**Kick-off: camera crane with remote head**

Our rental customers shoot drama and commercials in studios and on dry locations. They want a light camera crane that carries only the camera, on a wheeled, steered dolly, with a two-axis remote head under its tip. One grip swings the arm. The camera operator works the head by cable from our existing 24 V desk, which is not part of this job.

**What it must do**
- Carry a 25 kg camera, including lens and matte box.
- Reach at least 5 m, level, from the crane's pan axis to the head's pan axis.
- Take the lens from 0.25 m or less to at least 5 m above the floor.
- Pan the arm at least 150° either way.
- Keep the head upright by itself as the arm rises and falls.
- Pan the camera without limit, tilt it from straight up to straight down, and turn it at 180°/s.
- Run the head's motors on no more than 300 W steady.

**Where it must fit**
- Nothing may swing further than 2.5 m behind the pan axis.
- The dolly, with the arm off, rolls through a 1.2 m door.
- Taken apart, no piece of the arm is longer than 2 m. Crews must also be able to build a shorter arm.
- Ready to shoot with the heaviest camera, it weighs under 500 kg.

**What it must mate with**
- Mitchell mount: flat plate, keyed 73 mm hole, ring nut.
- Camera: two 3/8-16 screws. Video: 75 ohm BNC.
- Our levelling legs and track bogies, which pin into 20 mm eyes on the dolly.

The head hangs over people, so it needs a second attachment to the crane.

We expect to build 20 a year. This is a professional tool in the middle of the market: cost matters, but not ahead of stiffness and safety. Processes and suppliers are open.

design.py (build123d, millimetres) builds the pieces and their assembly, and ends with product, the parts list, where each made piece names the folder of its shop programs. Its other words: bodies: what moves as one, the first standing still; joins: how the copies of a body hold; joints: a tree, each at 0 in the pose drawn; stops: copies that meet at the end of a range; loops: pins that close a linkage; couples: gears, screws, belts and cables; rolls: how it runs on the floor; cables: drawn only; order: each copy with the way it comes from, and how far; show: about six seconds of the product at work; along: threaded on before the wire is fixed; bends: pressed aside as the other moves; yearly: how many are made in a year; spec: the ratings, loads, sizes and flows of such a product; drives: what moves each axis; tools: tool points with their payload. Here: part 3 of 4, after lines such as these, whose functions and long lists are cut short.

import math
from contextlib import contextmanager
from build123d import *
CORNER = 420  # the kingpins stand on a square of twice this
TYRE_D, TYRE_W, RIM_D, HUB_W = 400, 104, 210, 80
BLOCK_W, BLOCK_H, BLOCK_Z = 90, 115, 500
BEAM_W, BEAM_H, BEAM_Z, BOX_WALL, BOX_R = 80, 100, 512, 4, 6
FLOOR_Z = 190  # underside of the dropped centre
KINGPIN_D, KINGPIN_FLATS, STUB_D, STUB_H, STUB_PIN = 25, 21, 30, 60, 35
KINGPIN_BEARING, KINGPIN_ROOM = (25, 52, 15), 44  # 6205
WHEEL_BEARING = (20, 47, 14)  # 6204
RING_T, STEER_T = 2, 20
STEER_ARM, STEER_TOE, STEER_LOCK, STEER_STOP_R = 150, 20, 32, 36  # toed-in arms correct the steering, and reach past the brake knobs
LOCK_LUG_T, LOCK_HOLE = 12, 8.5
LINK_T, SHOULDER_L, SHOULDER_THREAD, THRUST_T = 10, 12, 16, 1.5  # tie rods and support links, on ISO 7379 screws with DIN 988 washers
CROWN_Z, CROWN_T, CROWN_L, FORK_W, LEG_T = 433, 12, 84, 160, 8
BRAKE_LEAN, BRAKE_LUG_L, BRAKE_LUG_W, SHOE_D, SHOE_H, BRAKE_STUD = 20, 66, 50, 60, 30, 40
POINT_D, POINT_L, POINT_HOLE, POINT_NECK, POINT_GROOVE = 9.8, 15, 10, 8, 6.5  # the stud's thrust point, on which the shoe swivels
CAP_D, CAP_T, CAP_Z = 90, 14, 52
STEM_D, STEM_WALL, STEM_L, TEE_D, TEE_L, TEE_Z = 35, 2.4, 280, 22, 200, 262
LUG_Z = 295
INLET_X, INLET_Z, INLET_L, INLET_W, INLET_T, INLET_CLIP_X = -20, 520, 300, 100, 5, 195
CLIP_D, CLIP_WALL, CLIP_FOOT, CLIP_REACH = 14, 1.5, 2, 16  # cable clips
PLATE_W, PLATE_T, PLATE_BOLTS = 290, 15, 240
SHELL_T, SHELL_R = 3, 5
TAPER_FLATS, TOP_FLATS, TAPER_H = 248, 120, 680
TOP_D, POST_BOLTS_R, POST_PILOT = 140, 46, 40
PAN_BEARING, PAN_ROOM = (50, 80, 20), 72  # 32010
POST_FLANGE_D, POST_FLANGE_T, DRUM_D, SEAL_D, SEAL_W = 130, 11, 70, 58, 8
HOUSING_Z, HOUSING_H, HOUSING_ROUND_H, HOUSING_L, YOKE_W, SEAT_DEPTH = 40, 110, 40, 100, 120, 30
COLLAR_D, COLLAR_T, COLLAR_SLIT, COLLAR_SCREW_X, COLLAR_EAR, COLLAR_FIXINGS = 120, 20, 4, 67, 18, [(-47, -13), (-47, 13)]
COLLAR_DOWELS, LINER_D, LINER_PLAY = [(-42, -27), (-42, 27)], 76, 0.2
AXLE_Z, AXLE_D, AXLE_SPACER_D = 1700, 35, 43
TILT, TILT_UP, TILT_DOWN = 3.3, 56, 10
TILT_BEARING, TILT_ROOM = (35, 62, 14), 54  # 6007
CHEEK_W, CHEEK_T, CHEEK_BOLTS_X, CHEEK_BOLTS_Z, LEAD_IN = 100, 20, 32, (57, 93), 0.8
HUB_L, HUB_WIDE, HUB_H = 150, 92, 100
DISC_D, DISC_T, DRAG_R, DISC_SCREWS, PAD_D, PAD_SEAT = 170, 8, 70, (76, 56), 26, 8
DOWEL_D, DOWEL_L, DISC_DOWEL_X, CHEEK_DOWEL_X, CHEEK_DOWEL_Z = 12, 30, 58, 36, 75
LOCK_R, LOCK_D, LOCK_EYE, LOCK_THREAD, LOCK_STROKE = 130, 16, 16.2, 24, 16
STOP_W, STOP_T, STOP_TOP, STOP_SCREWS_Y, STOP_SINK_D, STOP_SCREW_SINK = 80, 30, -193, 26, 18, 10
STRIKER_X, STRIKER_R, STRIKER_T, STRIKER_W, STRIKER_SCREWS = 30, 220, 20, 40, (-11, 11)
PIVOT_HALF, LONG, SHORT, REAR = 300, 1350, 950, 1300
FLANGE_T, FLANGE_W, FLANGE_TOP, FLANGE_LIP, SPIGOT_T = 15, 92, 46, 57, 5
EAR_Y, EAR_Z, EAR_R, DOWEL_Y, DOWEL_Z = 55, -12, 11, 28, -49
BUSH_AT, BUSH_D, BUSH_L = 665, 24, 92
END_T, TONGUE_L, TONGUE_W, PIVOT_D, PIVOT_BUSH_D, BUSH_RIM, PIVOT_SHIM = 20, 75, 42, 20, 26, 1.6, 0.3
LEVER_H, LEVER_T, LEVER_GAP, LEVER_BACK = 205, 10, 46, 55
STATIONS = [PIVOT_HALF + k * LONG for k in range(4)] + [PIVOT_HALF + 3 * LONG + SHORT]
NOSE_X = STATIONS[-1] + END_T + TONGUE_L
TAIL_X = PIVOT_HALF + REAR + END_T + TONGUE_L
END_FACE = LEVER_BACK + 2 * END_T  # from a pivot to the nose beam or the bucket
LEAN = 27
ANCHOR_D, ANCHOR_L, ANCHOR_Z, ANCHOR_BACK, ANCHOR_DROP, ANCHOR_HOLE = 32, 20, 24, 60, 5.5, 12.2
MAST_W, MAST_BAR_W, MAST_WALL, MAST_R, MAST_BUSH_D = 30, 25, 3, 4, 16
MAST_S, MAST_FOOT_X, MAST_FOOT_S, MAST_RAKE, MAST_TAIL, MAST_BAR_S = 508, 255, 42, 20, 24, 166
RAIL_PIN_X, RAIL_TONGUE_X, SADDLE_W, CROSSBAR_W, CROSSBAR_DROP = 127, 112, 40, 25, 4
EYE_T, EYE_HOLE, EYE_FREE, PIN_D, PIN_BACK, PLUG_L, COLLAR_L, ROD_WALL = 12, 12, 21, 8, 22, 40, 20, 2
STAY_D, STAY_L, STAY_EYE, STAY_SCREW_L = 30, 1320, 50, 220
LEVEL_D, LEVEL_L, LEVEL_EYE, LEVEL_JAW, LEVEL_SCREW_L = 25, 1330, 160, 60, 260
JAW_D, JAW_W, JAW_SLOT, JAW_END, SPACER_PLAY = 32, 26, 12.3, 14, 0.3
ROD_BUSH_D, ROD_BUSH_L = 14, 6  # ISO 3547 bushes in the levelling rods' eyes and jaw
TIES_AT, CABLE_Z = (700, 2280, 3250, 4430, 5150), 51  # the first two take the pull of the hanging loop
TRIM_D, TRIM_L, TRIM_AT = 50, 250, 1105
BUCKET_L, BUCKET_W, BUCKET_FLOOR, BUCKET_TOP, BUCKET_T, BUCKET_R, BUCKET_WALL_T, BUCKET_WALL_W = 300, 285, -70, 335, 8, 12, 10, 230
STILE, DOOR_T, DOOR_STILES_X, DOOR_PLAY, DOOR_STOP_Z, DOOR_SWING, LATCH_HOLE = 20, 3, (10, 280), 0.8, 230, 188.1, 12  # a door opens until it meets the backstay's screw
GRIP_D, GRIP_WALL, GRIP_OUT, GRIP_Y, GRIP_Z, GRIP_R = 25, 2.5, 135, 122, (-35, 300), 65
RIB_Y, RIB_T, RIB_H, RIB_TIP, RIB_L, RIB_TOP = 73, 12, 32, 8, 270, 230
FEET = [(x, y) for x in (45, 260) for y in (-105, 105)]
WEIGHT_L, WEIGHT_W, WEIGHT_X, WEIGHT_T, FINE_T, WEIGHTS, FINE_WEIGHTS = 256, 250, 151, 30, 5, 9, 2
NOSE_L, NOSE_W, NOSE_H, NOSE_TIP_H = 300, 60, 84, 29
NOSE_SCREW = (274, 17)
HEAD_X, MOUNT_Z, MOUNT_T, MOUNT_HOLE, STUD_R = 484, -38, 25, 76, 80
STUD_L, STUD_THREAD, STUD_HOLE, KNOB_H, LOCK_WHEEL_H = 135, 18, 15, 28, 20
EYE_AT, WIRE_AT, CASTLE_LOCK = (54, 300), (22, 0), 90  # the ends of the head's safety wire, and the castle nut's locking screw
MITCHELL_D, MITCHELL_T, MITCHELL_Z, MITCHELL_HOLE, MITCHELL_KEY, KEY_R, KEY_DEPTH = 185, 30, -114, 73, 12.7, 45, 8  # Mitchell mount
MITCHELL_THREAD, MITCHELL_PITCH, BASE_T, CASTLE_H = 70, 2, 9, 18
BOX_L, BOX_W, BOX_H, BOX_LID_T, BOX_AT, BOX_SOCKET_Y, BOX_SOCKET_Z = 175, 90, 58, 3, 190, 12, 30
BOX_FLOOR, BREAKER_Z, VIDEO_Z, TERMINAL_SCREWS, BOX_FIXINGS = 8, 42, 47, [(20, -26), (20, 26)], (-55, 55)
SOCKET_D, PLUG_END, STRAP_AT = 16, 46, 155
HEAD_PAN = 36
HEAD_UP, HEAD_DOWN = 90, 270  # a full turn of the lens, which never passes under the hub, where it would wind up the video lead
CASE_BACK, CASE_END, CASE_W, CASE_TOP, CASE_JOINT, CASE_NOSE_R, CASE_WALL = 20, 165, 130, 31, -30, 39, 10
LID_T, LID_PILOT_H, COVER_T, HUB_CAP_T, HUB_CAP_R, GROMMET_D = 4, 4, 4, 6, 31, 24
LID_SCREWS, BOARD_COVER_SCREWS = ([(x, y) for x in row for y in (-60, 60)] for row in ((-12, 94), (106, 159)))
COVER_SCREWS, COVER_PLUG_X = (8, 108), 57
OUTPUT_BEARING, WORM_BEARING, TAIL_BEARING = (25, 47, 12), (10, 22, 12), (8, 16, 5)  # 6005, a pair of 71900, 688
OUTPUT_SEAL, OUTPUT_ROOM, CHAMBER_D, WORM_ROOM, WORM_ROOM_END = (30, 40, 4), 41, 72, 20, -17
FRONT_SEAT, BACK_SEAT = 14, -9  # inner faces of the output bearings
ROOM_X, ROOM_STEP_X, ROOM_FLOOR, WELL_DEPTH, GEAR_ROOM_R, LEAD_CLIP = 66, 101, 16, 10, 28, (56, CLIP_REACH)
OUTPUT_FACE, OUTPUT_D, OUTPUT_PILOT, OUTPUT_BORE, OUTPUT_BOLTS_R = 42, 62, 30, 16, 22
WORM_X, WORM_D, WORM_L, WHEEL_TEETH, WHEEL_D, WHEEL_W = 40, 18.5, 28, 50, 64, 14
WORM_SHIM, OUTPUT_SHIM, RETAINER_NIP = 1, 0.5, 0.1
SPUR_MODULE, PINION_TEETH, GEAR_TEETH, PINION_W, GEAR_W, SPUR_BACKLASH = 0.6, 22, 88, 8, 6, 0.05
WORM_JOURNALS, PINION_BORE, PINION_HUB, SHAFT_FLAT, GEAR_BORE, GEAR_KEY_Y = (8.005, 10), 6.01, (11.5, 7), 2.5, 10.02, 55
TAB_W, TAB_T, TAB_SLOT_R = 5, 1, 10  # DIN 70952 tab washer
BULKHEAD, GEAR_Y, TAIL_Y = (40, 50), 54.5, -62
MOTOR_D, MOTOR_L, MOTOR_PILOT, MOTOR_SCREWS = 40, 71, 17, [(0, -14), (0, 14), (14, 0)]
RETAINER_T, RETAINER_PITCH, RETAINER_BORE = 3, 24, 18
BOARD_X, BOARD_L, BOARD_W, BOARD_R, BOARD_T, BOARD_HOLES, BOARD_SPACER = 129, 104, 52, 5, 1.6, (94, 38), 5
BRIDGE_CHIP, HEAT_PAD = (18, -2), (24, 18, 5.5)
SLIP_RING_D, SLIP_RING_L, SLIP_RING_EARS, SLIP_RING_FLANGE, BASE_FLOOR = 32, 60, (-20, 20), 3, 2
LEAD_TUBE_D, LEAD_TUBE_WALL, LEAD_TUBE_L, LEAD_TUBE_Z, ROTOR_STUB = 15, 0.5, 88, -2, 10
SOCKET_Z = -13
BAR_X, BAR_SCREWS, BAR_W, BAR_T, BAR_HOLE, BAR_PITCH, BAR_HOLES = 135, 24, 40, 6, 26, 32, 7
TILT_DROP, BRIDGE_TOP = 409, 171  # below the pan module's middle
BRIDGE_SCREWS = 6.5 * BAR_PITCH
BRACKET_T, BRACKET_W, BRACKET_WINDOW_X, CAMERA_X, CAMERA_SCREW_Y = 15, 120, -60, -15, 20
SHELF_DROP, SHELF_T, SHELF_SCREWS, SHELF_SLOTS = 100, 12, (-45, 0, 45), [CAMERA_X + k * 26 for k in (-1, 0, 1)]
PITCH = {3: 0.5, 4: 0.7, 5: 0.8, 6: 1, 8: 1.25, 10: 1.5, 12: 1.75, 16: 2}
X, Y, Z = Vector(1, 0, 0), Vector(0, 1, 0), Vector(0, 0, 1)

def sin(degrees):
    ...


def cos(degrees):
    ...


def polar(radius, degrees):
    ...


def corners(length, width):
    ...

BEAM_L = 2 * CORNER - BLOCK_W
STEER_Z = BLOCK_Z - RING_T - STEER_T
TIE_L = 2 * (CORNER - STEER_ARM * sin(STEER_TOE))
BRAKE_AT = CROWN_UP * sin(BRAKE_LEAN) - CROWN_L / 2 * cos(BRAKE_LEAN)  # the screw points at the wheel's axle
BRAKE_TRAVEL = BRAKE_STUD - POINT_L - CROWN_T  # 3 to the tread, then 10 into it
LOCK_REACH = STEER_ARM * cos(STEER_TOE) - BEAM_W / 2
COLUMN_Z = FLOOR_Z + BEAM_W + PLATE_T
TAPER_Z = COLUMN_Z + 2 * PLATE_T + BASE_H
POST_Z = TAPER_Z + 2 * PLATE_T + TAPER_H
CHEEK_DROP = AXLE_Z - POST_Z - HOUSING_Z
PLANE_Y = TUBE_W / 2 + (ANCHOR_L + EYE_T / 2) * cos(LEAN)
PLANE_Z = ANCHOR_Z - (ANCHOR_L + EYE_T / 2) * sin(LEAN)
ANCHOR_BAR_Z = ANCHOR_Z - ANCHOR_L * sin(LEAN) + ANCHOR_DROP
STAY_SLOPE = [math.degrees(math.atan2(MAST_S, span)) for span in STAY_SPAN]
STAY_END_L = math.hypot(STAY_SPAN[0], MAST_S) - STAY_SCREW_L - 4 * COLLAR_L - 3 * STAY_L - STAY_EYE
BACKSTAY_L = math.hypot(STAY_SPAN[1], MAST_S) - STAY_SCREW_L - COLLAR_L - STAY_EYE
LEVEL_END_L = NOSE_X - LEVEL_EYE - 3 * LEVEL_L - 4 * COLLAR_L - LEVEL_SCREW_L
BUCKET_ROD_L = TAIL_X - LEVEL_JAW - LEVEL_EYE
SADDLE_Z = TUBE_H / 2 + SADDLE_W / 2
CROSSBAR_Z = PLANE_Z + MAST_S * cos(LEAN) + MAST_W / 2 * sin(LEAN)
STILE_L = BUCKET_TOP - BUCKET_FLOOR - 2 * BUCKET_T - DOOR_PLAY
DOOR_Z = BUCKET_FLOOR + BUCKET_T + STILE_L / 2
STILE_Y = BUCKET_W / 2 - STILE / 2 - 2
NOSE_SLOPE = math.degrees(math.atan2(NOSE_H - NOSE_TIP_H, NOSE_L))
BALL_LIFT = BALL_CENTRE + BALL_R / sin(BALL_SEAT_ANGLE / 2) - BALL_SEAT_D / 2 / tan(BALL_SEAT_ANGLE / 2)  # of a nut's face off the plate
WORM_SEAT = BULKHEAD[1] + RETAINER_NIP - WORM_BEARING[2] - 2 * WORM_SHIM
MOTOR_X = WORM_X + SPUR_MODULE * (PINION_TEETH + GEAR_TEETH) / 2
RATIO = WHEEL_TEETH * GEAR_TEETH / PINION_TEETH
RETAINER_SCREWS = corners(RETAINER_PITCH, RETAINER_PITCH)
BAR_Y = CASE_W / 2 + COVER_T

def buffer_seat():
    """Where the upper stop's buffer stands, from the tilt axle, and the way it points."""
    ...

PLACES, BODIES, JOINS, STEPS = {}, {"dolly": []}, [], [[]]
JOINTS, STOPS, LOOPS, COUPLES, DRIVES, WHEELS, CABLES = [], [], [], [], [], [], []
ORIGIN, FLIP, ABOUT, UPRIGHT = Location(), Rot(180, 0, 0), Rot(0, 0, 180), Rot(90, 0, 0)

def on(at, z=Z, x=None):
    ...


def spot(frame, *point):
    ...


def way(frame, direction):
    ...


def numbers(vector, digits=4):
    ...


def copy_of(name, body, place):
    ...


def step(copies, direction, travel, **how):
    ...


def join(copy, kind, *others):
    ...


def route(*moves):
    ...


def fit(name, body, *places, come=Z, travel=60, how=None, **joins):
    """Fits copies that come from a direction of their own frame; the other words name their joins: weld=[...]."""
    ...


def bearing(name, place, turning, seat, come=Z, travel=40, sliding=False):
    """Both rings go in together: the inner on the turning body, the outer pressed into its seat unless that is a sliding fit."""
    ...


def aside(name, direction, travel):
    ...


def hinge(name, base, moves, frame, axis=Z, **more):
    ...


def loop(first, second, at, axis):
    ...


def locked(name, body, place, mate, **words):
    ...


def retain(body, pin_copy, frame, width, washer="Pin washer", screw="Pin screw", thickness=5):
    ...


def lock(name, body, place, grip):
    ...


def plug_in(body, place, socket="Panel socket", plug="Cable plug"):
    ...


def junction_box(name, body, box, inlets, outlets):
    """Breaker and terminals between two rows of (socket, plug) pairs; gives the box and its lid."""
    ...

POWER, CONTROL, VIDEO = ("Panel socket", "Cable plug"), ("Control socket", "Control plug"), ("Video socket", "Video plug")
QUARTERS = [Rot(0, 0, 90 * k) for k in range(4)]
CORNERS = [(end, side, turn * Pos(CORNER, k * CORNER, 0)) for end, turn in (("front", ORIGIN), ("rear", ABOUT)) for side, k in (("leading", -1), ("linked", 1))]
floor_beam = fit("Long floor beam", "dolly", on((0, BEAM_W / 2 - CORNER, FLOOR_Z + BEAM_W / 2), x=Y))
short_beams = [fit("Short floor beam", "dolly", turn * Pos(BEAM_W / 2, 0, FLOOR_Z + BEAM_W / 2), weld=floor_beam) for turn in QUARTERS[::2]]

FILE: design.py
fit("Column flange", "dolly", Pos(0, 0, COLUMN_Z - PLATE_T), weld=[floor_beam, *short_beams])
deck, STEERING_LOCK = [], Pos(CORNER - BEAM_W / 2 - LOCK_REACH, 0, STEER_Z + 1)
for turn, beam in zip(QUARTERS, (short_beams[0], floor_beam, short_beams[1], floor_beam)):
    post = fit("Drop post", "dolly", turn * on((CORNER, 0, FLOOR_Z), z=X, x=Z), weld=beam)
    lug = fit("Outrigger lug", "dolly", turn * Pos(CORNER + BEAM_W / 2, 0, LUG_Z), come=X, weld=post)
    fit("Lug gusset", "dolly", turn * on((CORNER + BEAM_W / 2, 10, LUG_Z + 20), z=-Y, x=X), come=X, weld=[post, lug])
    if turn in QUARTERS[::2]:
        fit("Lock lug", "dolly", turn * STEERING_LOCK, come=-X, weld=post)
    deck.append(fit("Deck beam", "dolly", turn * on((CORNER, -BEAM_L / 2, BEAM_Z + BEAM_H / 2), x=Y), weld=post))
    fit("Grab handle", "dolly", turn * on((CORNER + BEAM_W / 2, 0, BEAM_Z + BEAM_H / 2 + 3), z=X, x=Y), weld=deck[-1])
blocks = [fit("Corner block", "dolly", corner * Pos(0, 0, BLOCK_Z), travel=150, weld=[deck[k - 1], deck[k]]) for k, (_, _, corner) in enumerate(CORNERS)]
INLET = Pos(INLET_X, CORNER - BEAM_W / 2 - INLET_W / 2, INLET_Z + INLET_T)
fit("Inlet plate", "dolly", INLET, come=-Y, weld=deck[1])

# Kingpins, forks, brakes and wheels
arm_tips = []
for (end, side, corner), block in zip(CORNERS, blocks):
    name, at = f"{end} {side}", Pos(corner.position)
    fork, wheel, brake, swivel = (f"{name} {part}" for part in ("fork", "wheel", "brake", "shoe"))
    outboard = Y * math.copysign(1, corner.position.Y)
    axle, lug_frame = at * Pos(0, 0, TYRE_D / 2) * UPRIGHT, at * Pos(CROWN_L / 2, 0, CROWN_Z + CROWN_T / 2) * Rot(0, BRAKE_LEAN, 0)
    cap = corner * on((BLOCK_W / 2, 0, BLOCK_Z + CAP_Z), z=X)
    fit("Corner cap", "dolly", cap)
    fit("Cap screw", "dolly", cap * Pos(0, 0, CAP_T))
    stop = fit("Steering stop", "dolly", corner * Pos(STEER_STOP_R, 0, BLOCK_Z - 14), come=-Z, press=block)
    bearing("Kingpin bearing", at * Pos(0, 0, BLOCK_Z), fork, block, -Z)
    fit("Kingpin spacer", fork, at * Pos(0, 0, BLOCK_Z + KINGPIN_BEARING[2]), travel=120)
    bearing("Kingpin bearing", at * Pos(0, 0, BLOCK_Z + BLOCK_H - KINGPIN_BEARING[2]), fork, block)
    kingpin = fit("Kingpin", fork, at * Pos(0, 0, BLOCK_Z), travel=220)
    fit("Kingpin ring", fork, at * Pos(0, 0, BLOCK_Z - RING_T), come=-Z, travel=100)
    steering = corner * Pos(0, 0, STEER_Z + STEER_T / 2) * (ORIGIN if side == "leading" else FLIP)
    arm_tips.append((fit("Steering arm", fork, steering, come=-Z if side == "leading" else Z, travel=100), stop, spot(steering, *polar(STEER_ARM, 180 - STEER_TOE)) - Z * STEER_T / 2))
    fit("Fork collar", fork, at * Pos(0, 0, CROWN_Z + CROWN_T), come=-Z, travel=80)
    with aside(fork, -Z, 60):
        crown = fit("Fork crown", fork, at * Pos(0, 0, CROWN_Z))
        fit("Fork leg", fork, *[axle * Pos(0, 0, k * (FORK_W - LEG_T) / 2) for k in (-1, 1)], come=-Y, weld=crown)
        lug = fit("Brake lug", fork, lug_frame, come=X, weld=crown)
        knob = fit("Brake knob", brake, lug_frame * Pos(BRAKE_AT, 0, CROWN_T / 2 + BRAKE_TRAVEL))
        shoe_frame = lug_frame * Pos(BRAKE_AT, 0, -CROWN_T / 2)
        shoe = fit("Brake shoe", swivel, shoe_frame, come=-Z, travel=25)
        locked("Shoe screw", swivel, shoe_frame * on((POINT_NECK / 2 + 0.3 + 25, 0, -POINT_GROOVE), z=X), shoe, travel=40)
    locked("Kingpin nut", fork, at * Pos(0, 0, CROWN_Z) * FLIP, kingpin)
    with aside(wheel, -Z, 260):
        rim_copy, tyre_copy = copy_of("Rim", wheel, axle), copy_of("Tyre", wheel, axle)
        step([rim_copy, tyre_copy], Y, 100)
        bearing("Wheel bearing", axle * Pos(0, 0, -HUB_W / 2), fork, rim_copy, -Z)
        fit("Hub spacer", fork, axle * Pos(0, 0, WHEEL_BEARING[2] - HUB_W / 2), travel=90)
        bearing("Wheel bearing", axle * Pos(0, 0, HUB_W / 2 - WHEEL_BEARING[2]), fork, rim_copy)
        for turn in (ORIGIN, FLIP):
            fit("Wheel spacer", fork, axle * turn * Pos(0, 0, HUB_W / 2))
    head = on(axle.position + outboard * FORK_W / 2, z=outboard, x=X)
    fit("Wheel axle", fork, head, travel=200)
    fit("Washer M16", fork, head * FLIP * Pos(0, 0, FORK_W))
    fit("Lock nut M16", fork, head * FLIP * Pos(0, 0, FORK_W + 3))
    hinge(name + " steering", "dolly", fork, at * Pos(0, 0, BLOCK_Z))
    hinge(wheel, fork, wheel, axle, -Z)
    WHEELS.append([wheel, tyre_copy])
    applied = -round(BRAKE_TRAVEL / PITCH[12] * 360)
    hinge(brake, fork, brake, lug_frame * Pos(BRAKE_AT, 0, 0), type="screw", pitch=PITCH[12], range=[applied, 0])
    hinge(swivel, brake, swivel, shoe_frame)
    STOPS += [{"joint": brake, "at": applied, "between": [knob, lug]}, {"joint": brake, "at": 0, "between": [shoe, lug]}]


def outer_wheel_angle():
    """How far the outer wheel has turned when the inner one is at full lock."""
    x, y = polar(STEER_ARM, 180 + STEER_TOE + STEER_LOCK)
    span = math.hypot(x, y + 2 * CORNER)
    return round(math.degrees(math.atan2(y + 2 * CORNER, x) + math.acos((span**2 + STEER_ARM**2 - TIE_L**2) / (2 * span * STEER_ARM))) - 180 + STEER_TOE, 1)


for end, (first, second) in (("front", arm_tips[:2]), ("rear", arm_tips[2:])):
    tie, inward = end + " tie rod", X * math.copysign(150, -first[2].X)
    fit("Tie rod", tie, on((first[2] + second[2]) / 2 - Z * (SHOULDER_L - THRUST_T - 0.1), x=Y), how=route(-Z * 2, inward, Y * 950))
    for (steering_arm, _, tip), side in ((first, "leading"), (second, "linked")):
        head, away = on(tip - Z * SHOULDER_L, z=-Z), route(-Z * 30, inward, Y * math.copysign(200, tip.Y))
        fit("Thrust washer", f"{end} {side} fork", head * Pos(0, 0, -THRUST_T), how=away)
        locked("Shoulder screw", f"{end} {side} fork", head, steering_arm, how=away)
    hinge(tie, end + " leading fork", tie, Pos(first[2]))
    loop(tie, end + " linked fork", second[2], Z)
    steering = next(joint for joint in JOINTS if joint["name"] == end + " leading steering")
    steering["range"] = [-STEER_LOCK, outer_wheel_angle()]
    STOPS += [{"joint": steering["name"], "at": angle, "between": list(pair[:2])} for angle, pair in zip(steering["range"], (first, second))]

LOCK_PIN = ABOUT * STEERING_LOCK * Pos(0, 0, LOCK_LUG_T)
fit("Steering lock", "steering lock", LOCK_PIN, travel=40)
hinge("steering lock", "dolly", "steering lock", LOCK_PIN, type="slide", range=[0, 40], comes_out=True)
steering["after"] = {"steering lock": 40}  # the rear pair steers once the pin is out

# The handle is unpinned for shots above 45 degrees, where the rear arm would reach it
STEM = Pos(CORNER, -CORNER, BLOCK_Z + BLOCK_H + 2)
with aside("steering handle", Z, 80):
    stem = fit("Handle stem", "front leading fork", STEM)
    tee = fit("Handle bar", "front leading fork", STEM * Pos(0, 0, TEE_Z) * UPRIGHT, travel=140, weld=stem)
    for turn in (ORIGIN, FLIP):
        fit("Handle grip", "front leading fork", STEM * Pos(0, 0, TEE_Z) * UPRIGHT * turn * Pos(0, 0, TEE_L / 2), travel=90, press=tee)
    fit("Stem plug", "front leading fork", STEM * Pos(0, 0, STEM_L), press=stem)
lock("Handle pin", "front leading fork", STEM * on((0, STEM_D / 2, STUB_PIN - 2), z=Y), STEM_D)
fit("Spirit level", "dolly", Pos(CORNER, 50, BEAM_Z + BEAM_H), glue=deck[0])
junction_box("inlet box", "dolly", INLET, [("Power inlet", None), ("Control inlet", None), ("Video socket", None)], [POWER, CONTROL, VIDEO])  # the desk's leads plug in at -x
fit("Screw M4x10", "dolly", *[INLET * on((x, 0, -INLET_T), z=-Z) for x in BOX_FIXINGS], how=route(-Z * 20, -Y * 120, Z * 400))
INLET_CLIP = INLET * Pos(INLET_CLIP_X, -CLIP_REACH, 0)
fit("Cable clip", "dolly", INLET_CLIP)
fit("Screw M4x10", "dolly", INLET_CLIP * Pos(0, 0, CLIP_FOOT))


# Column: two weldments, each on four bolts
def bolt_down(z):
    for x, y in corners(PLATE_BOLTS, PLATE_BOLTS):
        at, away = Pos(x, y, z), (Vector(x, y) / 2, Z * 600)
        fit("Column bolt", "dolly", at * Pos(0, 0, PLATE_T), how=route(Z * 60, *away))
        fit("Washer M16", "dolly", at * FLIP * Pos(0, 0, PLATE_T), how=route(-Z * 30, *away))
        fit("Lock nut M16", "dolly", at * FLIP * Pos(0, 0, PLATE_T + 3), how=route(-Z * 30, *away))


def shell(name, z):
    foot = fit("Column flange", "dolly", Pos(0, 0, z))
    first = fit(name, "dolly", Pos(0, 0, z + PLATE_T), come=Y, weld=foot)
    return first, fit(name, "dolly", Pos(0, 0, z + PLATE_T) * ABOUT, come=Y, weld=[foot, first])


with aside("column base", Z, 450):
    halves = shell("Base shell", COLUMN_Z)
    fit("Column flange", "dolly", Pos(0, 0, TAPER_Z - PLATE_T), weld=halves)
bolt_down(COLUMN_Z)
EDGE_LEAN = math.degrees(math.atan2((TAPER_FLATS - TOP_FLATS) / 2 / cos(30), TAPER_H))
EDGE_R = TOP_FLATS / 2 / cos(30) - (SHELL_R + SHELL_T) * (1 / cos(30) - 1)
with aside("tapered column", Z, 400):
    halves = shell("Taper shell", TAPER_Z)
    fit("Column top", "dolly", Pos(0, 0, POST_Z - PLATE_T), weld=halves)
    for turn, half in zip((ORIGIN, ABOUT), halves):
        fit("Column lug", "dolly", turn * on((0, EDGE_R + 0.03, POST_Z - PLATE_T), z=X, x=Y) * Rot(0, 0, EDGE_LEAN) * Pos(0, -12, 0), come=X, weld=half)
bolt_down(TAPER_Z)

# Pan bearing
POST, HOUSING = Pos(0, 0, POST_Z), Pos(0, 0, POST_Z + HOUSING_Z)
post = fit("Pan post", "dolly", POST)
fit("Screw M8x25", "dolly", *[POST * Pos(*polar(POST_BOLTS_R, 30 + 60 * k), POST_FLANGE_T) for k in range(6)])
with aside("pan housing", Z, 150):
    housing = fit("Pan housing", "turret", HOUSING)
    for end in (HOUSING, HOUSING * Pos(0, 0, HOUSING_H) * FLIP):
        bearing("Pan bearing", end * Pos(0, 0, SEAT_DEPTH - PAN_BEARING[2]), "dolly", housing, -Z)
        fit("Pan seal", "turret", end * Pos(0, 0, 1), come=-Z, press=housing)
    fit("Locating pin", "turret", *[HOUSING * on((x, y, 12), z=-Z) for x, y in COLLAR_DOWELS], press=housing)
    for side in (-1, 1):
        fit("Dowel", "turret", *[HOUSING * on((k * CHEEK_DOWEL_X, side * (YOKE_W - DOWEL_L) / 2, CHEEK_DOWEL_Z), z=Y * side) for k in (-1, 1)], press=housing)
    collar = fit("Pan collar", "turret", HOUSING * Pos(0, 0, -COLLAR_T), come=-Z)
    liner = fit("Pan liner", "turret", HOUSING * Pos(0, 0, -COLLAR_T), come=-Z, glue=collar)
    fit("Screw M6x25", "turret", *[HOUSING * on((x, y, 7 - COLLAR_T), z=-Z) for x, y in COLLAR_FIXINGS])
fit("Pan shim", "dolly", HOUSING * Pos(0, 0, HOUSING_H - 11))  # picked to set the bearings' preload
fit("Pan cap", "dolly", HOUSING * Pos(0, 0, HOUSING_H - 10))
locked("Screw M12x30", "dolly", HOUSING * Pos(0, 0, HOUSING_H), post)
fit("Pan lever", "turret", HOUSING * on((COLLAR_SCREW_X, -COLLAR_EAR, -COLLAR_T / 2), z=-Y, x=X))
# The bearing turns all round; in use the cable loop allows half a turn each way
hinge("pan", "dolly", "turret", POST, holds_by=[liner, post])

# Yoke and pivot section
AXLE = Pos(0, 0, AXLE_Z)
ARM = AXLE * Rot(0, TILT, 0)
LEANING = on((0, -PLANE_Y, PLANE_Z), z=(0, -cos(LEAN), -sin(LEAN)), x=X)  # x along the arm, y up the mast


def face(frame, x, sign):
    """A joint face across the arm that looks along +x or -x."""
    return frame * on((x, 0, 0), z=X * sign, x=Y * sign)


def locating_pin(body, place, flange):
    fit("Locating pin", body, place * Pos(DOWEL_Y, DOWEL_Z, -12), press=flange)


def draw_screw(body, place, thickness):
    fit("Draw screw" if thickness == FLANGE_T else "Screw M10x35", body, place * on((-EAR_Y, EAR_Z, -thickness), z=-Z), how=route(way(place, -Z) * 48, way(place, -X) * 150))


def cheek(turn, side):
    inner, plunger = turn * AXLE * UPRIGHT * Pos(0, 0, YOKE_W / 2), side + " tilt lock"
    lock_frame = inner * Pos(0, -LOCK_R, 0)
    with aside(side + " cheek", way(inner, Z), 60):
        fit("Cheek", "turret", inner)
        fit("Drag pad", "turret", inner * Pos(0, -DRAG_R, (HUB_WIDE - YOKE_W) / 2 + DISC_T), come=-Z)
        fit("Drag knob", "turret", inner * Pos(0, -DRAG_R, PAD_SEAT - 1 + 20))
        pair = [copy_of("Tilt lock pin", plunger, lock_frame), copy_of("Tilt lock", "turret", lock_frame)]
        step(pair, way(inner, Z), 40)
    fit("Screw M10x35", "turret", *[inner * Pos(k * CHEEK_BOLTS_X, z - CHEEK_DROP, CHEEK_T) for k in (-1, 1) for z in CHEEK_BOLTS_Z])
    hinge(plunger, "turret", plunger, lock_frame, -Z, type="slide", range=[0, LOCK_STROKE], after={"tilt": TILT}, holds_by=pair)
    STOPS.extend({"joint": plunger, "at": at, "between": pair} for at in (0, LOCK_STROKE))


with aside("stop block", -X, 60):
    stop_block = fit("Stop block", "turret", AXLE * UPRIGHT)
    up_buffer = fit("Tilt stop", "turret", AXLE * UPRIGHT * on(*buffer_seat()))
fit("Screw M10x35", "turret", *[HOUSING * on((STOP_SCREW_SINK - STOP_T - YOKE_W / 2, k * STOP_SCREWS_Y, z), z=-X) for k in (-1, 1) for z in CHEEK_BOLTS_Z])
cheek(ABOUT, "far")

with aside("pivot section", -Y, 200):
    hub = fit("Pivot hub", "arm", ARM * UPRIGHT)
    flanges = []
    for turn in (ORIGIN, ABOUT):
        tube = fit("Pivot tube", "arm", ARM * turn * Pos(HUB_L / 2, 0, 0), come=X, weld=hub)
        flanges.append(fit("Section flange", "arm", face(ARM * turn, PIVOT_HALF, 1), weld=tube))
        fit("Mast saddle", "arm", ARM * turn * on((MAST_FOOT_X, 0, SADDLE_Z), x=Y), weld=tube)
    for turn, flange in zip((ORIGIN, ABOUT), flanges):
        locating_pin("arm", face(ARM * turn, PIVOT_HALF, 1), flange)
    for k, turn in ((1, ORIGIN), (-1, FLIP)):
        outward = ARM * UPRIGHT * turn
        if k < 0:
            fit("Tilt spacer", "turret", outward * Pos(0, 0, TILT_BEARING[2] - HUB_WIDE / 2), travel=90)
        bearing("Tilt bearing", outward * Pos(0, 0, HUB_WIDE / 2 - TILT_BEARING[2]), "turret", hub)
        fit("Dowel", "arm", *[outward * Pos(x, 0, HUB_WIDE / 2 + DISC_T - DOWEL_L) for x in (-DISC_DOWEL_X, DISC_DOWEL_X)], press=hub)
        fit("Drag disc", "arm", ARM * UPRIGHT * Pos(0, 0, k * (HUB_WIDE + DISC_T) / 2), come=Z * k)
        fit("Disc screw", "arm", *[outward * Pos(x, y, HUB_WIDE / 2 + DISC_T) for x, y in corners(*DISC_SCREWS)])
    STRIKER = ARM * UPRIGHT * Pos(STRIKER_X, -STRIKER_R, 0)
    fit("Striker", "arm", STRIKER, come=X)
    for turn in (ORIGIN, FLIP):
        fit("Striker screw", "arm", *[STRIKER * turn * Pos(0, y, HUB_WIDE / 2 + DISC_T) for y in STRIKER_SCREWS])
    down_buffer = fit("Down stop", "arm", STRIKER * on((-STRIKER_T / 2, 0, 0), z=-X))
    tilt_axle = fit("Tilt axle", "turret", AXLE * UPRIGHT, travel=150)
    for turn in (ORIGIN, FLIP):
        fit("Axle spacer", "turret", AXLE * UPRIGHT * turn * Pos(0, 0, HUB_WIDE / 2))
cheek(ORIGIN, "near")
retain("turret", tilt_axle, AXLE * UPRIGHT, YOKE_W + 2 * CHEEK_T, "Axle washer", "Axle screw", 7)
TILT_RANGE = [round(TILT - TILT_DOWN, 1), round(TILT + TILT_UP, 1)]
hinge("tilt", "turret", "arm", AXLE, -Y, range=TILT_RANGE, holds_by=["Drag pad-2", "Drag disc-1"])
BUMPERS = [[down_buffer, stop_block], [up_buffer, "Pivot tube-2"]]
STOPS += [{"joint": "tilt", "at": angle, "between": pair} for angle, pair in zip(TILT_RANGE, BUMPERS)]


def section(frame, tube_name, length):
    """A welded arm section, drawn up to the face before it."""
    ends = [face(frame, 0, -1), face(frame, length, 1)]
    with aside(f"section {len(PLACES['Section flange']) // 2}", way(frame, X), 60):
        tube = fit(tube_name, "arm", frame * Pos(FLANGE_T, 0, 0))
        flanges = [fit("Section flange", "arm", end, weld=tube) for end in ends]
        if length != SHORT:
            fit("Cross bush", "arm", frame * Pos(BUSH_AT, BUSH_L / 2, 0) * UPRIGHT, travel=110, weld=tube)
        fit("Rod anchor", "arm", frame * on((length - ANCHOR_BACK, 0, ANCHOR_BAR_Z), x=Y), come=X, travel=130, weld=tube)
        for end, flange in zip(ends, flanges):
            locating_pin("arm", end, flange)
    for sign in (-1, 1):
        draw_screw("arm", face(frame, 0, sign), FLANGE_T)


def end_unit(frame):
    """The tongue on the arm's last flange; the frame stands on its pivot."""
    root = -TONGUE_L - END_T
    with aside(f"end unit {len(PLACES.get('Pivot tongue', [])) + 1}", way(frame, X), 60):
        plate = fit("End plate", "arm", face(frame, root, -1))
        tongue = fit("Pivot tongue", "arm", frame * UPRIGHT, come=X, weld=plate)
        locating_pin("arm", face(frame, root, -1), plate)
        for turn in (ORIGIN, FLIP):
            fit("Pivot bush", "arm", frame * UPRIGHT * turn * Pos(0, 0, TONGUE_W / 2), press=tongue)
    draw_screw("arm", face(frame, root, 1), FLANGE_T)
    draw_screw("arm", face(frame, root, -1), END_T)


@contextmanager
def levelled(body, frame):
    """Levers on a pivot, and the weldment that is drawn up to them."""
    joint = LEVER_BACK + END_T
    with aside(body, way(frame, X), 100):
        plate = fit("End plate", body, face(frame, joint, 1))
        fit("Lever", body, *[frame * UPRIGHT * Pos(0, 0, k * (LEVER_GAP + LEVER_T) / 2) for k in (-1, 1)], come=-X, weld=plate)
        locating_pin(body, face(frame, joint, 1), plate)
        with aside(body + " weldment", way(frame, X), 40):
            mate = fit("End plate", body, face(frame, joint, -1))
            yield mate
            locating_pin(body, face(frame, joint, -1), mate)
        for sign in (-1, 1):
            draw_screw(body, face(frame, joint, sign), END_T)
    for turn in (ORIGIN, ABOUT):
        fit("Pivot shim", body, frame * turn * UPRIGHT * Pos(0, 0, LEVER_GAP / 2 - PIVOT_SHIM), come=-Y)  # picked to suit the welded levers
    retain(body, fit("Pivot pin", body, frame * UPRIGHT, travel=90), frame * UPRIGHT, LEVER_GAP + 2 * LEVER_T)
    hinge(body + " levelling", "arm", body, Pos(frame.position), -Y)


# Rear arm and bucket
section(ARM * ABOUT * Pos(PIVOT_HALF, 0, 0), "Rear tube", REAR)
end_unit(ARM * ABOUT * Pos(TAIL_X, 0, 0))
TAIL = Pos(spot(ARM, -TAIL_X, 0, 0)) * ABOUT
BUCKET = TAIL * Pos(END_FACE, 0, 0)
with levelled("bucket", TAIL) as plate:
    wall = fit("Bucket wall", "bucket", face(BUCKET, 0, -1), come=-Z, weld=plate)
    bucket = fit("Bucket shell", "bucket", BUCKET, come=X, weld=wall)
    for k in (-1, 1):
        fit("Bucket rib", "bucket", BUCKET * UPRIGHT * Pos(0, 0, k * RIB_Y), come=Z * k, travel=100, weld=[wall, bucket])
    fit("Bucket handle", "bucket", *[BUCKET * on((BUCKET_L, k * GRIP_Y, sum(GRIP_Z) / 2), z=X, x=Z) for k in (-1, 1)], weld=bucket)
fit("Bucket foot", "bucket", *[BUCKET * on((x, y, BUCKET_FLOOR), z=-Z) for x, y in FEET])

# Front arm and nose
for start, end in zip(STATIONS, STATIONS[1:]):
    section(ARM * Pos(start, 0, 0), "Long tube" if end - start == LONG else "Short tube", end - start)
end_unit(ARM * Pos(NOSE_X, 0, 0))
NOSE = Pos(spot(ARM, NOSE_X, 0, 0))
MOUNT = NOSE * Pos(HEAD_X, 0, 0)
with levelled("nose", NOSE) as plate:
    nose_beam = fit("Nose beam", "nose", NOSE * Pos(END_FACE, 0, -NOSE_H / 2), come=X, weld=plate)
    mount_plate = fit("Mount plate", "nose", MOUNT * Pos(0, 0, MOUNT_Z), come=X, weld=nose_beam)
fit("Nose screw", "nose", NOSE * on((END_FACE + NOSE_SCREW[0], -NOSE_W / 2, NOSE_SCREW[1] - NOSE_H / 2), z=-Y))


# Rods are built along the z of a frame, with its x upward
def cross_pin(body, frame, z, d, *pinned):
    """A plug is pinned for good into its own rod (the two are given), and takes the next one on a locking pin."""
    size = "Stay" if d == STAY_D else "Level"
    if pinned:
        fit(size + " spring pin", body, frame * on((-2 * math.ceil(d / 4), 0, z), z=X), press=pinned)
    else:
        up = 1 if d == LEVEL_D else -1
        lock(size + " pin", body, frame * on((up * d / 2, 0, z), z=X * up), d)


def rod_run(body, frame, z, d, first, tubes, threaded=None):
    """Tubes end to end from a first plug; gives the last one, and where it ends."""
    plug_copy, connector = first, ("Stay" if d == STAY_D else "Level") + " connector"
    for k, (name, length) in enumerate(tubes):
        if k:
            plug_copy = fit(connector, body, frame * Pos(0, 0, z))
            cross_pin(body, frame, z - PIN_BACK, d)
            z += COLLAR_L
        tube = fit(name, body, frame * Pos(0, 0, z))
        cross_pin(body, frame, z + PIN_BACK, d, plug_copy, tube)
        z += length
        if threaded and z - length < threaded[0] < z:
            threaded[1](z - threaded[0] + 40)
    return tube, z


def bush_eye(body, frame, width, seat):
    """A bush goes into each face of a rod's eye or jaw."""
    for turn in (ORIGIN, FLIP):
        fit("Rod bush", body, frame * UPRIGHT * turn * Pos(0, 0, width / 2 - ROD_BUSH_L), travel=20, press=seat)


ROD_PIN = AXLE * Pos(0, 0, LEVER_H)
LEVEL, BUCKET_ROD = (ROD_PIN * Rot(0, TILT, 0) * turn * on((0, 0, 0), z=X, x=Z) for turn in (ORIGIN, ABOUT))
SUPPORT_X = STATIONS[1] + BUSH_AT
SADDLE, TRIM = LEVEL * Pos(0, 0, SUPPORT_X), BUCKET_ROD * Pos(0.5, 0, TRIM_AT)
with aside("levelling rod", Z, 120):
    eye = fit("Level eye", "levelling rod", LEVEL * Pos(0, 0, LEVEL_EYE) * FLIP)
    bush_eye("levelling rod", LEVEL, EYE_T, eye)
    _, z = rod_run("levelling rod", LEVEL, LEVEL_EYE, LEVEL_D, eye, [("Level rod", LEVEL_L)] * 3 + [("Level end rod", LEVEL_END_L)],
                      (SUPPORT_X, lambda travel: fit("Rod saddle", "levelling rod", SADDLE, travel=travel)))
    fit("Level nut", "levelling rod", LEVEL * Pos(0, 0, z))
    cross_pin("levelling rod", LEVEL, z - PIN_BACK, LEVEL_D)
    fit("Level turnbuckle", "levelling rod", LEVEL * Pos(0, 0, NOSE_X) * FLIP, come=-Z)
    fit("Thumb knob", "levelling rod", SADDLE * on((LEVEL_D / 2 + 16, 0, 0), z=X))
with aside("bucket rod", Z, 100):
    jaw = fit("Level jaw", "bucket rod", BUCKET_ROD * Pos(0, 0, LEVEL_JAW) * FLIP)
    bush_eye("bucket rod", BUCKET_ROD, JAW_W, jaw)
    tube, z = rod_run("bucket rod", BUCKET_ROD, LEVEL_JAW, LEVEL_D, jaw, [("Bucket rod", BUCKET_ROD_L)], (TRIM_AT, lambda travel: fit("Trim weight", "bucket rod", TRIM, travel=travel + TRIM_L / 2)))
    eye = fit("Level eye", "bucket rod", BUCKET_ROD * Pos(0, 0, z))
    bush_eye("bucket rod", BUCKET_ROD * Pos(0, 0, TAIL_X), EYE_T, eye)
    cross_pin("bucket rod", BUCKET_ROD, z - PIN_BACK, LEVEL_D, eye, tube)
    fit("Thumb knob", "bucket rod", BUCKET_ROD * on((LEVEL_D / 2 + 16, 0, TRIM_AT), z=X))
for body, frame, pin_name, spacer, between, width in (("turret", ROD_PIN, "Rod pin", "Rod pin spacer", JAW_W, YOKE_W + 2 * CHEEK_T),
                                                      *[(body, end * Pos(0, 0, LEVER_H), "Lever pin", "Lever spacer", EYE_T, LEVER_GAP + 2 * LEVER_T) for body, end in (("nose", NOSE), ("bucket", TAIL))]):
    for turn in (ORIGIN, ABOUT):
        fit(spacer, body, frame * turn * UPRIGHT * Pos(0, 0, (between + SPACER_PLAY) / 2), come=Y)
    retain(body, fit(pin_name, body, frame * UPRIGHT, travel=width + 10), frame * UPRIGHT, width)
for rod, body, end in (("levelling rod", "nose", NOSE), ("bucket rod", "bucket", TAIL)):
    hinge(rod, "turret", rod, ROD_PIN, -Y)
    loop(rod, body, spot(end, 0, 0, LEVER_H), Y)

# Two links hold up the middle of the levelling rod
SUPPORT = Pos(spot(ARM, SUPPORT_X, 0, 0))
support_shaft = fit("Support shaft", "rod support", SUPPORT * UPRIGHT, travel=110)
for turn in (ORIGIN, ABOUT):
    side = SUPPORT * turn * UPRIGHT
    fit("Support link", "rod support", side * Pos(0, 0, (BUSH_L + LINK_T) / 2 + 0.1))
    locked("Screw M6x20", "rod support", side * Pos(0, 0, BUSH_L / 2 + LINK_T + 0.1), support_shaft)
    fit("Thrust washer", "levelling rod", side * Pos(0, LEVER_H, BUSH_L / 2 + SHOULDER_L - THRUST_T))
    locked("Shoulder screw", "levelling rod", side * Pos(0, LEVER_H, BUSH_L / 2 + SHOULDER_L), "Rod saddle-1")
hinge("rod support", "arm", "rod support", SUPPORT, -Y)
loop("rod support", "levelling rod", SADDLE.position, Y)

# Mast
PLANES = [(1, ARM * LEANING), (-1, ARM * ABOUT * LEANING)]
for k, plane in PLANES:
    with aside(f"mast frame {1 + (k < 0)}", way(plane, Z), 60):
        rail = fit("Mast rail", "arm", plane * Pos(0, MAST_S, 0))
        feet = [plane * Rot(0, turn, 0) * Pos(MAST_FOOT_X, MAST_FOOT_S, 0) * Rot(0, 0, 90 + MAST_RAKE) for turn in (0, 180)]
        legs = [fit("Mast leg", "arm", foot, come=-X, weld=rail) for foot in feet]
        for x, leg in zip((MAST_FOOT_X, -MAST_FOOT_X), legs):
            fit("Mast bush", "arm", plane * Pos(x, MAST_FOOT_S, -MAST_W / 2), weld=leg)
        fit("Mast bar", "arm", plane * Pos(0, MAST_BAR_S, 0), weld=legs)
    fit("Screw M10x50", "arm", *[plane * Pos(x, MAST_FOOT_S, MAST_W / 2) for x in (-MAST_FOOT_X, MAST_FOOT_X)])
fit("Mast crossbar", "arm", ARM * on((0, 0, CROSSBAR_Z), x=Y))
for _, plane in PLANES:
    fit("Screw M8x45", "arm", plane * Pos(0, MAST_S - CROSSBAR_DROP, MAST_W / 2))


def stay(plane, sign, slope, tubes, strut_x=None):
    """From the mast's rail down to an anchor on the arm."""
    along, up = Vector(sign * cos(slope), -sin(slope), 0), Vector(sign * sin(slope), cos(slope), 0)
    frame = plane * on((sign * RAIL_PIN_X, MAST_S, 0), z=along, x=up)
    anchors, threaded = [], None
    if strut_x:
        anchors.append(plane * Pos(sign * strut_x, 0, 0))
        strut_at = (strut_x - RAIL_PIN_X) * cos(slope) + MAST_S * sin(slope)
        threaded = (strut_at, lambda travel: fit("Strut ring", "arm", frame * Pos(0, 0, strut_at) * ABOUT, travel=travel))
    with aside(f"stay {len(PLACES.get('Stay nut', [])) + 1}", way(frame, X), 60):
        nut = fit("Stay nut", "arm", frame * Pos(0, 0, STAY_SCREW_L + COLLAR_L) * FLIP)
        tube, z = rod_run("arm", frame, STAY_SCREW_L + COLLAR_L, STAY_D, nut, tubes, threaded)
        cross_pin("arm", frame, z - PIN_BACK, STAY_D, fit("Stay eye", "arm", frame * Pos(0, 0, z)), tube)
        fit("Stay turnbuckle", "arm", frame, come=-Z)
        if strut_x:
            fit("Strut turnbuckle", "arm", plane * on((sign * strut_x, 0, 0), z=up, x=along), come=-Z)
    lock("Level pin", "arm", plane * Pos(sign * RAIL_PIN_X, MAST_S, LEVEL_D / 2), LEVEL_D)
    anchors.append(plane * Pos(Vector(sign * RAIL_PIN_X, MAST_S, 0) + along * (z + STAY_EYE)))
    fit("Screw M12x30", "arm", *[anchor * Pos(0, 0, EYE_T / 2) for anchor in anchors])  # tightened once the stay is tensioned


for k, plane in PLANES:
    stay(plane, k, STAY_SLOPE[0], [("Stay rod", STAY_L)] * 3 + [("Stay end rod", STAY_END_L)], STATIONS[2] - ANCHOR_BACK)
    stay(plane, -k, STAY_SLOPE[1], [("Backstay rod", BACKSTAY_L)])

# Levelling mount
MITCHELL = MOUNT * Pos(0, 0, MITCHELL_Z)
STUDS = [MOUNT * Pos(*polar(STUD_R, turn)) for turn in (0, 120, 240)]
STUD_TOP = MITCHELL_Z + MITCHELL_T - STUD_THREAD + STUD_L


def drive(name, module, output, case_body, output_body):
    """The worm is a duplex one, whose thread thickens by 0.05 in a millimetre. Shims moved from one side of its preloaded bearings
    to the other set the mesh's play to 0.01 (0.02 degrees), and take up wear."""
    worm_body, rotor_body = name + " worm", name + " rotor"
    worm_axis, motor_axis = module * on((WORM_X, 0, 0), z=Y, x=-X), module * on((MOTOR_X, BULKHEAD[0], 0), z=Y, x=X)
    case = fit("Drive case", case_body, module)
    bearing("Output bearing", module * Pos(0, 0, FRONT_SEAT), output_body, case, -Z, 70)
    fit("Output seal", case_body, module * Pos(0, 0, CASE_TOP - OUTPUT_SEAL[2]), press=case)
    shaft = fit("Output shaft", output_body, output, travel=80)
    fit("Wheel key", output_body, output * Pos(10, 0, (FRONT_SEAT + BACK_SEAT) / 2), how=route(way(output, X) * 6, way(module, -Z) * 60))
    wheel = fit("Worm wheel", output_body, output, come=-Z)
    worm = fit("Worm", worm_body, worm_axis, travel=140)
    join(bearing("Tail bearing", worm_axis * Pos(0, 0, TAIL_Y), worm_body, case, -Z, sliding=True), "press", worm)
    fit("Worm shim", case_body, worm_axis * Pos(0, 0, WORM_SEAT))
    bearing("Worm bearing", worm_axis * Pos(0, 0, WORM_SEAT + WORM_SHIM), worm_body, case, sliding=True)
    fit("Worm shim", case_body, worm_axis * Pos(0, 0, WORM_SEAT + WORM_SHIM + WORM_BEARING[2]))
    retainer = module * on((WORM_X, BULKHEAD[1] + RETAINER_NIP, 0), z=Y, x=X)
    fit("Bearing retainer", case_body, retainer)
    fit("Retainer screw", case_body, *[retainer * Pos(x, y, RETAINER_T) for x, y in RETAINER_SCREWS])
    clocked = motor_axis * Rot(0, 0, 180 / PINION_TEETH)
    seat = clocked * Pos(0, 0, GEAR_Y - 1 - BULKHEAD[0])
    with aside(name + " motor", way(module, -Y), 140):
        stator, rotor = copy_of("Servo motor", case_body, motor_axis), copy_of("Motor rotor", rotor_body, clocked)
        step([stator, rotor, copy_of("Encoder", case_body, motor_axis * Pos(0, 0, -MOTOR_L))], way(module, Y), 40)
        pinion = fit("Pinion", rotor_body, seat)
        locked("Set screw", rotor_body, seat * on((SHAFT_FLAT + 3, 0, -PINION_HUB[1] / 2), z=X), pinion, travel=10)
    fit("Screw M3x14", case_body, *[motor_axis * Pos(x, y, BULKHEAD[1] - BULKHEAD[0]) for x, y in MOTOR_SCREWS])
    fit("Gear key", worm_body, worm_axis * Pos(3.2, 0, GEAR_KEY_Y), how=route(way(worm_axis, X) * 2.2, way(module, Y) * 30))
    gear = fit("Spur gear", worm_body, worm_axis * Pos(0, 0, GEAR_Y))
    fit("Gear washer", worm_body, worm_axis * Pos(0, 0, GEAR_Y + GEAR_W))
    locked("Gear screw", worm_body, worm_axis * Pos(0, 0, GEAR_Y + GEAR_W + 1), worm)
    board = module * on((BOARD_X, 0, ROOM_FLOOR - BOARD_SPACER), z=-Z, x=Y)
    fit("Heat pad", case_body, board * Pos(*BRIDGE_CHIP, -BOARD_SPACER), glue=case)
    fit("Board spacer", case_body, *[board * Pos(x, y, -BOARD_SPACER) for x, y in corners(*BOARD_HOLES)])
    fit("Servo board", case_body, board)
    fit("Screw M3x14", case_body, *[board * Pos(x, y, BOARD_T) for x, y in corners(*BOARD_HOLES)])
    plug_in(case_body, module * on((CASE_END, 0, SOCKET_Z), z=X))
    with aside(name + " lid", way(module, -Z), 40):
        lid = fit("Drive lid", case_body, module)
        fit("Output shim", case_body, module * Pos(0, 0, BACK_SEAT - OUTPUT_BEARING[2] - OUTPUT_SHIM))  # picked to set the bearings' preload
        bearing("Output bearing", module * Pos(0, 0, BACK_SEAT - OUTPUT_BEARING[2]), output_body, lid)
    fit("Case screw", case_body, *[module * on((x, y, CASE_JOINT - LID_T), z=-Z) for x, y in LID_SCREWS])
    fit("Board cover", case_body, module * on((0, 0, CASE_JOINT), z=-Z, x=X))
    fit("Case screw", case_body, *[module * on((x, y, CASE_JOINT - LID_T), z=-Z) for x, y in BOARD_COVER_SCREWS])
    nut = output * on((0, 0, BACK_SEAT - OUTPUT_BEARING[2]), z=-Z, x=X)
    fit("Tab washer", output_body, nut)
    locked("Shaft nut", output_body, nut * Pos(0, 0, TAB_T), shaft)
    cap = module * on((0, 0, CASE_JOINT - LID_T), z=-Z, x=X)
    fit("Grommet", case_body, cap, press=fit("Hub cap", case_body, cap))
    fit("Case screw", case_body, *[cap * Pos(*polar(HUB_CAP_R, turn), HUB_CAP_T) for turn in (60, 180, 300)])
    for k in (-1, 1):
        cover = module * on((0, k * CASE_W / 2, 0), z=Y * k, x=X)
        fit("Side cover", case_body, cover)
        fit("Case screw", case_body, *[cover * Pos(x, 0, COVER_T) for x in COVER_SCREWS])
        fit("Cover plug", case_body, cover * Pos(COVER_PLUG_X, 0, COVER_T))
    hinge(worm_body, case_body, worm_body, worm_axis)
    hinge(rotor_body, case_body, rotor_body, motor_axis)
    return worm, wheel, pinion, gear, stator, rotor


# Remote head: the pan module's shaft stands still on the mount, and its case turns
HEAD = MITCHELL * Pos(0, 0, -BASE_T - OUTPUT_FACE) * Rot(0, 0, HEAD_PAN)
TILT_MODULE, CAMERA = HEAD * on((BAR_X, 0, -TILT_DROP), z=-X, x=Z), HEAD * Pos(0, 0, -TILT_DROP)
BASE, HEAD_CLIP = MITCHELL * Pos(0, 0, BASE_FLOOR), HEAD * on((*LEAD_CLIP, CASE_JOINT - LID_T), z=-Z, x=X)
OUTPUT_BOLTS = [polar(OUTPUT_BOLTS_R, 45 + 90 * k) for k in range(4)]
with aside("head and Mitchell plate", -Z, 200):
    TRAINS = [drive("head pan", HEAD, HEAD * Rot(0, 0, -HEAD_PAN), "head frame", "nose")]
    fit("Cable clip", "head frame", HEAD_CLIP)
    fit("Screw M4x14", "head frame", HEAD_CLIP * Pos(0, 0, CLIP_FOOT))
    base = fit("Mitchell base", "nose", MITCHELL)
    fit("Screw M6x20", "nose", *[BASE * Pos(x, y, 0) for x, y in OUTPUT_BOLTS], travel=80)
    with aside("slip ring", Z, 160):
        rotor = copy_of("Slip ring rotor", "head frame", BASE)
        step([copy_of("Slip ring", "nose", BASE), rotor], Z, 40)
        fit("Lead tube", "head frame", MITCHELL * Pos(0, 0, LEAD_TUBE_Z), come=-Z, glue=rotor, press="Grommet-1")
    fit("Screw M3x10", "nose", *[BASE * Pos(0, y, SLIP_RING_FLANGE) for y in SLIP_RING_EARS], travel=80)
    locked("Wire terminal", "nose", BASE * Pos(*WIRE_AT), base, travel=80)
    fit("Mitchell key", "nose", MITCHELL * Pos(-KEY_R, 0, -BASE_T), press=base)
    BARS = [HEAD * Pos(BAR_X, 0, 0) * turn * UPRIGHT * Pos(0, 0, BAR_Y) for turn in (ORIGIN, ABOUT)]
    for bar in BARS:
        fit("Frame bar", "head frame", bar)
        fit("Screw M5x20", "head frame", *[bar * Pos(x, y, BAR_T) for x, y in corners(BAR_SCREWS, BAR_SCREWS)])
    with aside("tilt module", way(HEAD, X), 120):
        TRAINS.append(drive("head tilt", TILT_MODULE, TILT_MODULE, "head frame", "camera"))
        fit("Screw M4x10", "head frame", TILT_MODULE * on((*LEAD_CLIP, CASE_JOINT - LID_T), z=-Z))
        fit("Camera arm", "camera", TILT_MODULE * Pos(0, 0, OUTPUT_FACE))
        fit("Screw M6x25", "camera", *[TILT_MODULE * Pos(x, y, OUTPUT_FACE + BRACKET_T) for x, y in OUTPUT_BOLTS])
        fit("Camera shelf", "camera", CAMERA * Pos(0, 0, -SHELF_DROP), come=-Z)
        fit("Screw M6x25", "camera", *[CAMERA * on((BAR_X - OUTPUT_FACE - BRACKET_T / 2, y, -SHELF_DROP - SHELF_T), z=-Z) for y in SHELF_SCREWS])
    fit("Frame bridge", "head frame", HEAD * Pos(BAR_X, 0, -BRIDGE_TOP), come=-X, travel=80)
    for bar in BARS:
        fit("Screw M5x20", "head frame", *[bar * Pos(x, y + BAR_X - TILT_DROP, BAR_T) for x, y in corners(BAR_SCREWS, BAR_SCREWS)])
        fit("Screw M4x10", "head frame", *[bar * Pos(k * BAR_SCREWS / 2, -BRIDGE_SCREWS, BAR_T) for k in (-1, 1)])
    mitchell = fit("Mitchell plate", "nose", MITCHELL, travel=70)
    fit("Castle nut", "nose", MITCHELL * Pos(0, 0, MITCHELL_T))
    fit("Castle screw", "nose", MITCHELL * Rot(0, 0, CASTLE_LOCK) * on((MITCHELL_THREAD / 2 + 16, 0, MITCHELL_T + CASTLE_H / 2), z=X), travel=30)
    studs = [locked("Levelling stud", "nose", stud * Pos(0, 0, STUD_TOP), mitchell) for stud in STUDS]
    fit("Lock wheel", "nose", *[stud * Pos(0, 0, MOUNT_Z - BALL_LIFT) * FLIP for stud in STUDS], come=-Z, travel=100)
    fit("Ball washer", "nose", *[stud * Pos(0, 0, MOUNT_Z) * FLIP for stud in STUDS], come=-Z, travel=100)
# Both washers of a stud share their centre, so it swivels unbent: 4 degrees each way, until a knob meets its stop nut
fit("Ball washer", "nose", *[stud * Pos(0, 0, MOUNT_Z + MOUNT_T) for stud in STUDS])
fit("Levelling knob", "nose", *[stud * Pos(0, 0, MOUNT_Z + MOUNT_T + BALL_LIFT) for stud in STUDS])
for stud, stud_copy in zip(STUDS, studs):
    locked("Stop nut", "nose", stud * Pos(0, 0, STUD_TOP - 7), stud_copy)
EYE = MOUNT * Pos(*polar(*EYE_AT), MOUNT_Z + MOUNT_T) * Rot(0, 0, EYE_AT[1] + 90)
locked("Eye bolt", "nose", EYE, mount_plate)
fit("Spirit level", "nose", MOUNT * Pos(*polar(54, 60), MOUNT_Z + MOUNT_T), glue=mount_plate)
LENS_MOUNT = CAMERA * Pos(CAMERA_X, 0, 0) * UPRIGHT
step([copy_of("Camera", "camera", CAMERA * Pos(CAMERA_X, 0, 0)), copy_of("Lens", "camera", LENS_MOUNT * Pos(0, 0, 70)), copy_of("Matte box", "camera", LENS_MOUNT * Pos(0, 0, 168))], way(CAMERA, -Y), 400)
fit("Camera screw", "camera", *[CAMERA * on((CAMERA_X, k * CAMERA_SCREW_Y, -SHELF_DROP - SHELF_T), z=-Z) for k in (-1, 1)])
CAMERA_VIDEO = CAMERA * on((CAMERA_X - 30, 184, 55), z=Y)
fit("Video plug", "camera", CAMERA_VIDEO, travel=20, press="Camera-1")  # its bayonet grips the camera's socket
hinge("head pan", "nose", "head frame", HEAD)  # endless, through the slip ring
hinge("head tilt", "head frame", "camera", TILT_MODULE, range=[-HEAD_DOWN, HEAD_UP])

# A 24 V, 150 W motor gives 0.177 N m at 6 A and 0.29 N m at the bridge's limit of 9.6 A. The 4.5 degree worm passes 42 % of it
# at a friction of 0.1, and its set is rated for 35 N m
for name, sign, (worm, wheel, pinion, gear, stator, rotor) in zip(("head pan", "head tilt"), (1, -1), TRAINS):
    COUPLES += [{"follows": name + " worm", "drive": name, "ratio": sign * WHEEL_TEETH, "between": [worm, wheel], "unit": True},
                {"follows": name + " rotor", "drive": name + " worm", "ratio": -GEAR_TEETH / PINION_TEETH, "between": [pinion, gear]}]
    DRIVES.append({"joint": name, "by": [stator, rotor], "rated": round(0.177 * RATIO * 0.42, 1), "peak": round(0.29 * RATIO * 0.42), "speed": 180, "brake": False})

# Junction box, strapped on the nose beam
SLOPE = NOSE * Pos(END_FACE, 0, NOSE_H / 2) * Rot(0, NOSE_SLOPE, 0)
BOX = SLOPE * Pos(BOX_AT, 0, 0)
box, box_lid = junction_box("nose box", "nose", BOX, [POWER, CONTROL, VIDEO], [POWER, POWER, VIDEO])
fit("Strap", "nose", SLOPE * Pos(STRAP_AT, 0, 0), how={"in_place": "tied"}, tie=[box, box_lid, nose_beam])
for x, tube in zip(TIES_AT, ("Long tube-1", "Long tube-2", "Long tube-3", "Short tube-1", "Short tube-1")):
    fit("Cable tie", "arm", face(ARM, x, 1), how={"in_place": "tied"}, tie=tube)

# Weights are stacked until the arm floats: 131 kg for this camera, and 177 kg of the 180 kg that fit for one of 25 kg.
# The sliding weight on the bucket's rod trims between two thin plates. They go through an open door, but are listed before it
below, level = bucket, BUCKET_FLOOR + BUCKET_T
for name, thickness in [("Counterweight", WEIGHT_T)] * WEIGHTS + [("Fine weight", FINE_T)] * FINE_WEIGHTS:
    below = fit(name, "bucket", BUCKET * Pos(WEIGHT_X, 0, level), come=-Y, travel=300, rests=below)
    level += thickness

# Each door stands on the bucket's floor and shuts against a pin; a knob in the back wall bolts it
for k, side in ((-1, "far"), (1, "near")):
    door, latch, shut = side + " door", side + " latch", BUCKET * Pos(0, k * STILE_Y, DOOR_Z)
    upright, bolt = shut * Pos(DOOR_STILES_X[0], 0, 0), shut * on((BUCKET_L, 0, 0), z=X)
    stop = fit("Door stop", "bucket", BUCKET * on((BUCKET_L - 16, k * (STILE_Y - STILE / 2 - 4), DOOR_STOP_Z), z=X), press=bucket)
    with aside(door, way(BUCKET, Y * k), 60):
        panel = fit("Door panel", door, shut * Pos(sum(DOOR_STILES_X) / 2, 0, 0) * UPRIGHT)
        stile = fit("Hinge stile", door, upright, come=-X, weld=panel)
        latch_stile = fit("Latch stile", door, shut * Pos(DOOR_STILES_X[1], 0, 0), come=X, weld=panel)
    for turn, gap in ((ORIGIN, DOOR_PLAY), (FLIP, 0)):
        fit("Locating pin", door, upright * turn * Pos(0, 0, STILE_L / 2 + gap + BUCKET_T - 24), press=stile)
    knob, undone = fit("Thumb knob", latch, bolt), round(17 / PITCH[8] * 360)
    hinge(latch, "bucket", latch, bolt, type="screw", pitch=PITCH[8], range=[0, undone], comes_out=True)
    hinge(door, "bucket", door, upright, Z * k, range=[0, DOOR_SWING], after={latch: undone}, holds_by=[knob, latch_stile])
    STOPS += [{"joint": door, "at": 0, "between": [latch_stile, stop]}, {"joint": latch, "at": 0, "between": [knob, bucket]}]


def cable(d, finish, *points):
    """Through (body, frame, point, direction) stations."""
    CABLES.append({"d": d, "finish": finish, "through": [[body, numbers(spot(frame, *at), 1), numbers(way(frame, Vector(direction).normalized()), 3)] for body, frame, at, direction in points]})

def trunk(outlet, in_clip, y, lift):
    """From the inlet box through its clip, in a free loop to the arm, along its top, and in a bow past the nose pivot."""
    slack = [((50, -30 + y / 2, -y), (0.3, -1, -0.4)), ((50 + y, -80, -95), -Z), ((5, -80 + y, -160), -X), ((-35 + y, -80, -75), Z)]  # hangs in the dropped centre, for pan and tilt
    clip = INLET_CLIP * Pos(0, CLIP_REACH, CLIP_D / 2 + CLIP_WALL)
    return [("dolly", outlet, (0, 0, PLUG_END), Z), ("dolly", clip, (0, *in_clip), X), *[("dolly", clip, *station) for station in slack], ("dolly", ORIGIN, (205 + 4 * y, 305, 750), (-0.1, -0.1, 1)),
            ("turret", ORIGIN, (110 + y, 130, 1330), (-0.05, -0.1, 1)), ("arm", ARM, (170 + y, 90, -90), (0.7, 0.1, 0.7)), ("arm", ARM, (380 + y, 90, -5), (0.8, 0, 0.5)), ("arm", ARM, (620, y, CABLE_Z), X),
            *[("arm", ARM, (x, y, CABLE_Z), X) for x in sorted((*STATIONS[1:4], *TIES_AT))],
            ("arm", ARM, (STATIONS[-1], y - 60, 62 + lift), (1, -0.6, 0.3)), ("nose", NOSE, (20, -120 + y / 4, 84 + lift), X)]


def into_slip_ring(x, y):
    return [("nose", MOUNT, (x, y, MOUNT_Z + 15), -Z), ("nose", BASE, (x, y, SLIP_RING_L), -Z)]


def out_of_slip_ring(x, y):
    return [("head frame", HEAD, (x, y, BASE_T + OUTPUT_FACE + LEAD_TUBE_Z - z), -Z) for z in (ROTOR_STUB, LEAD_TUBE_L)]
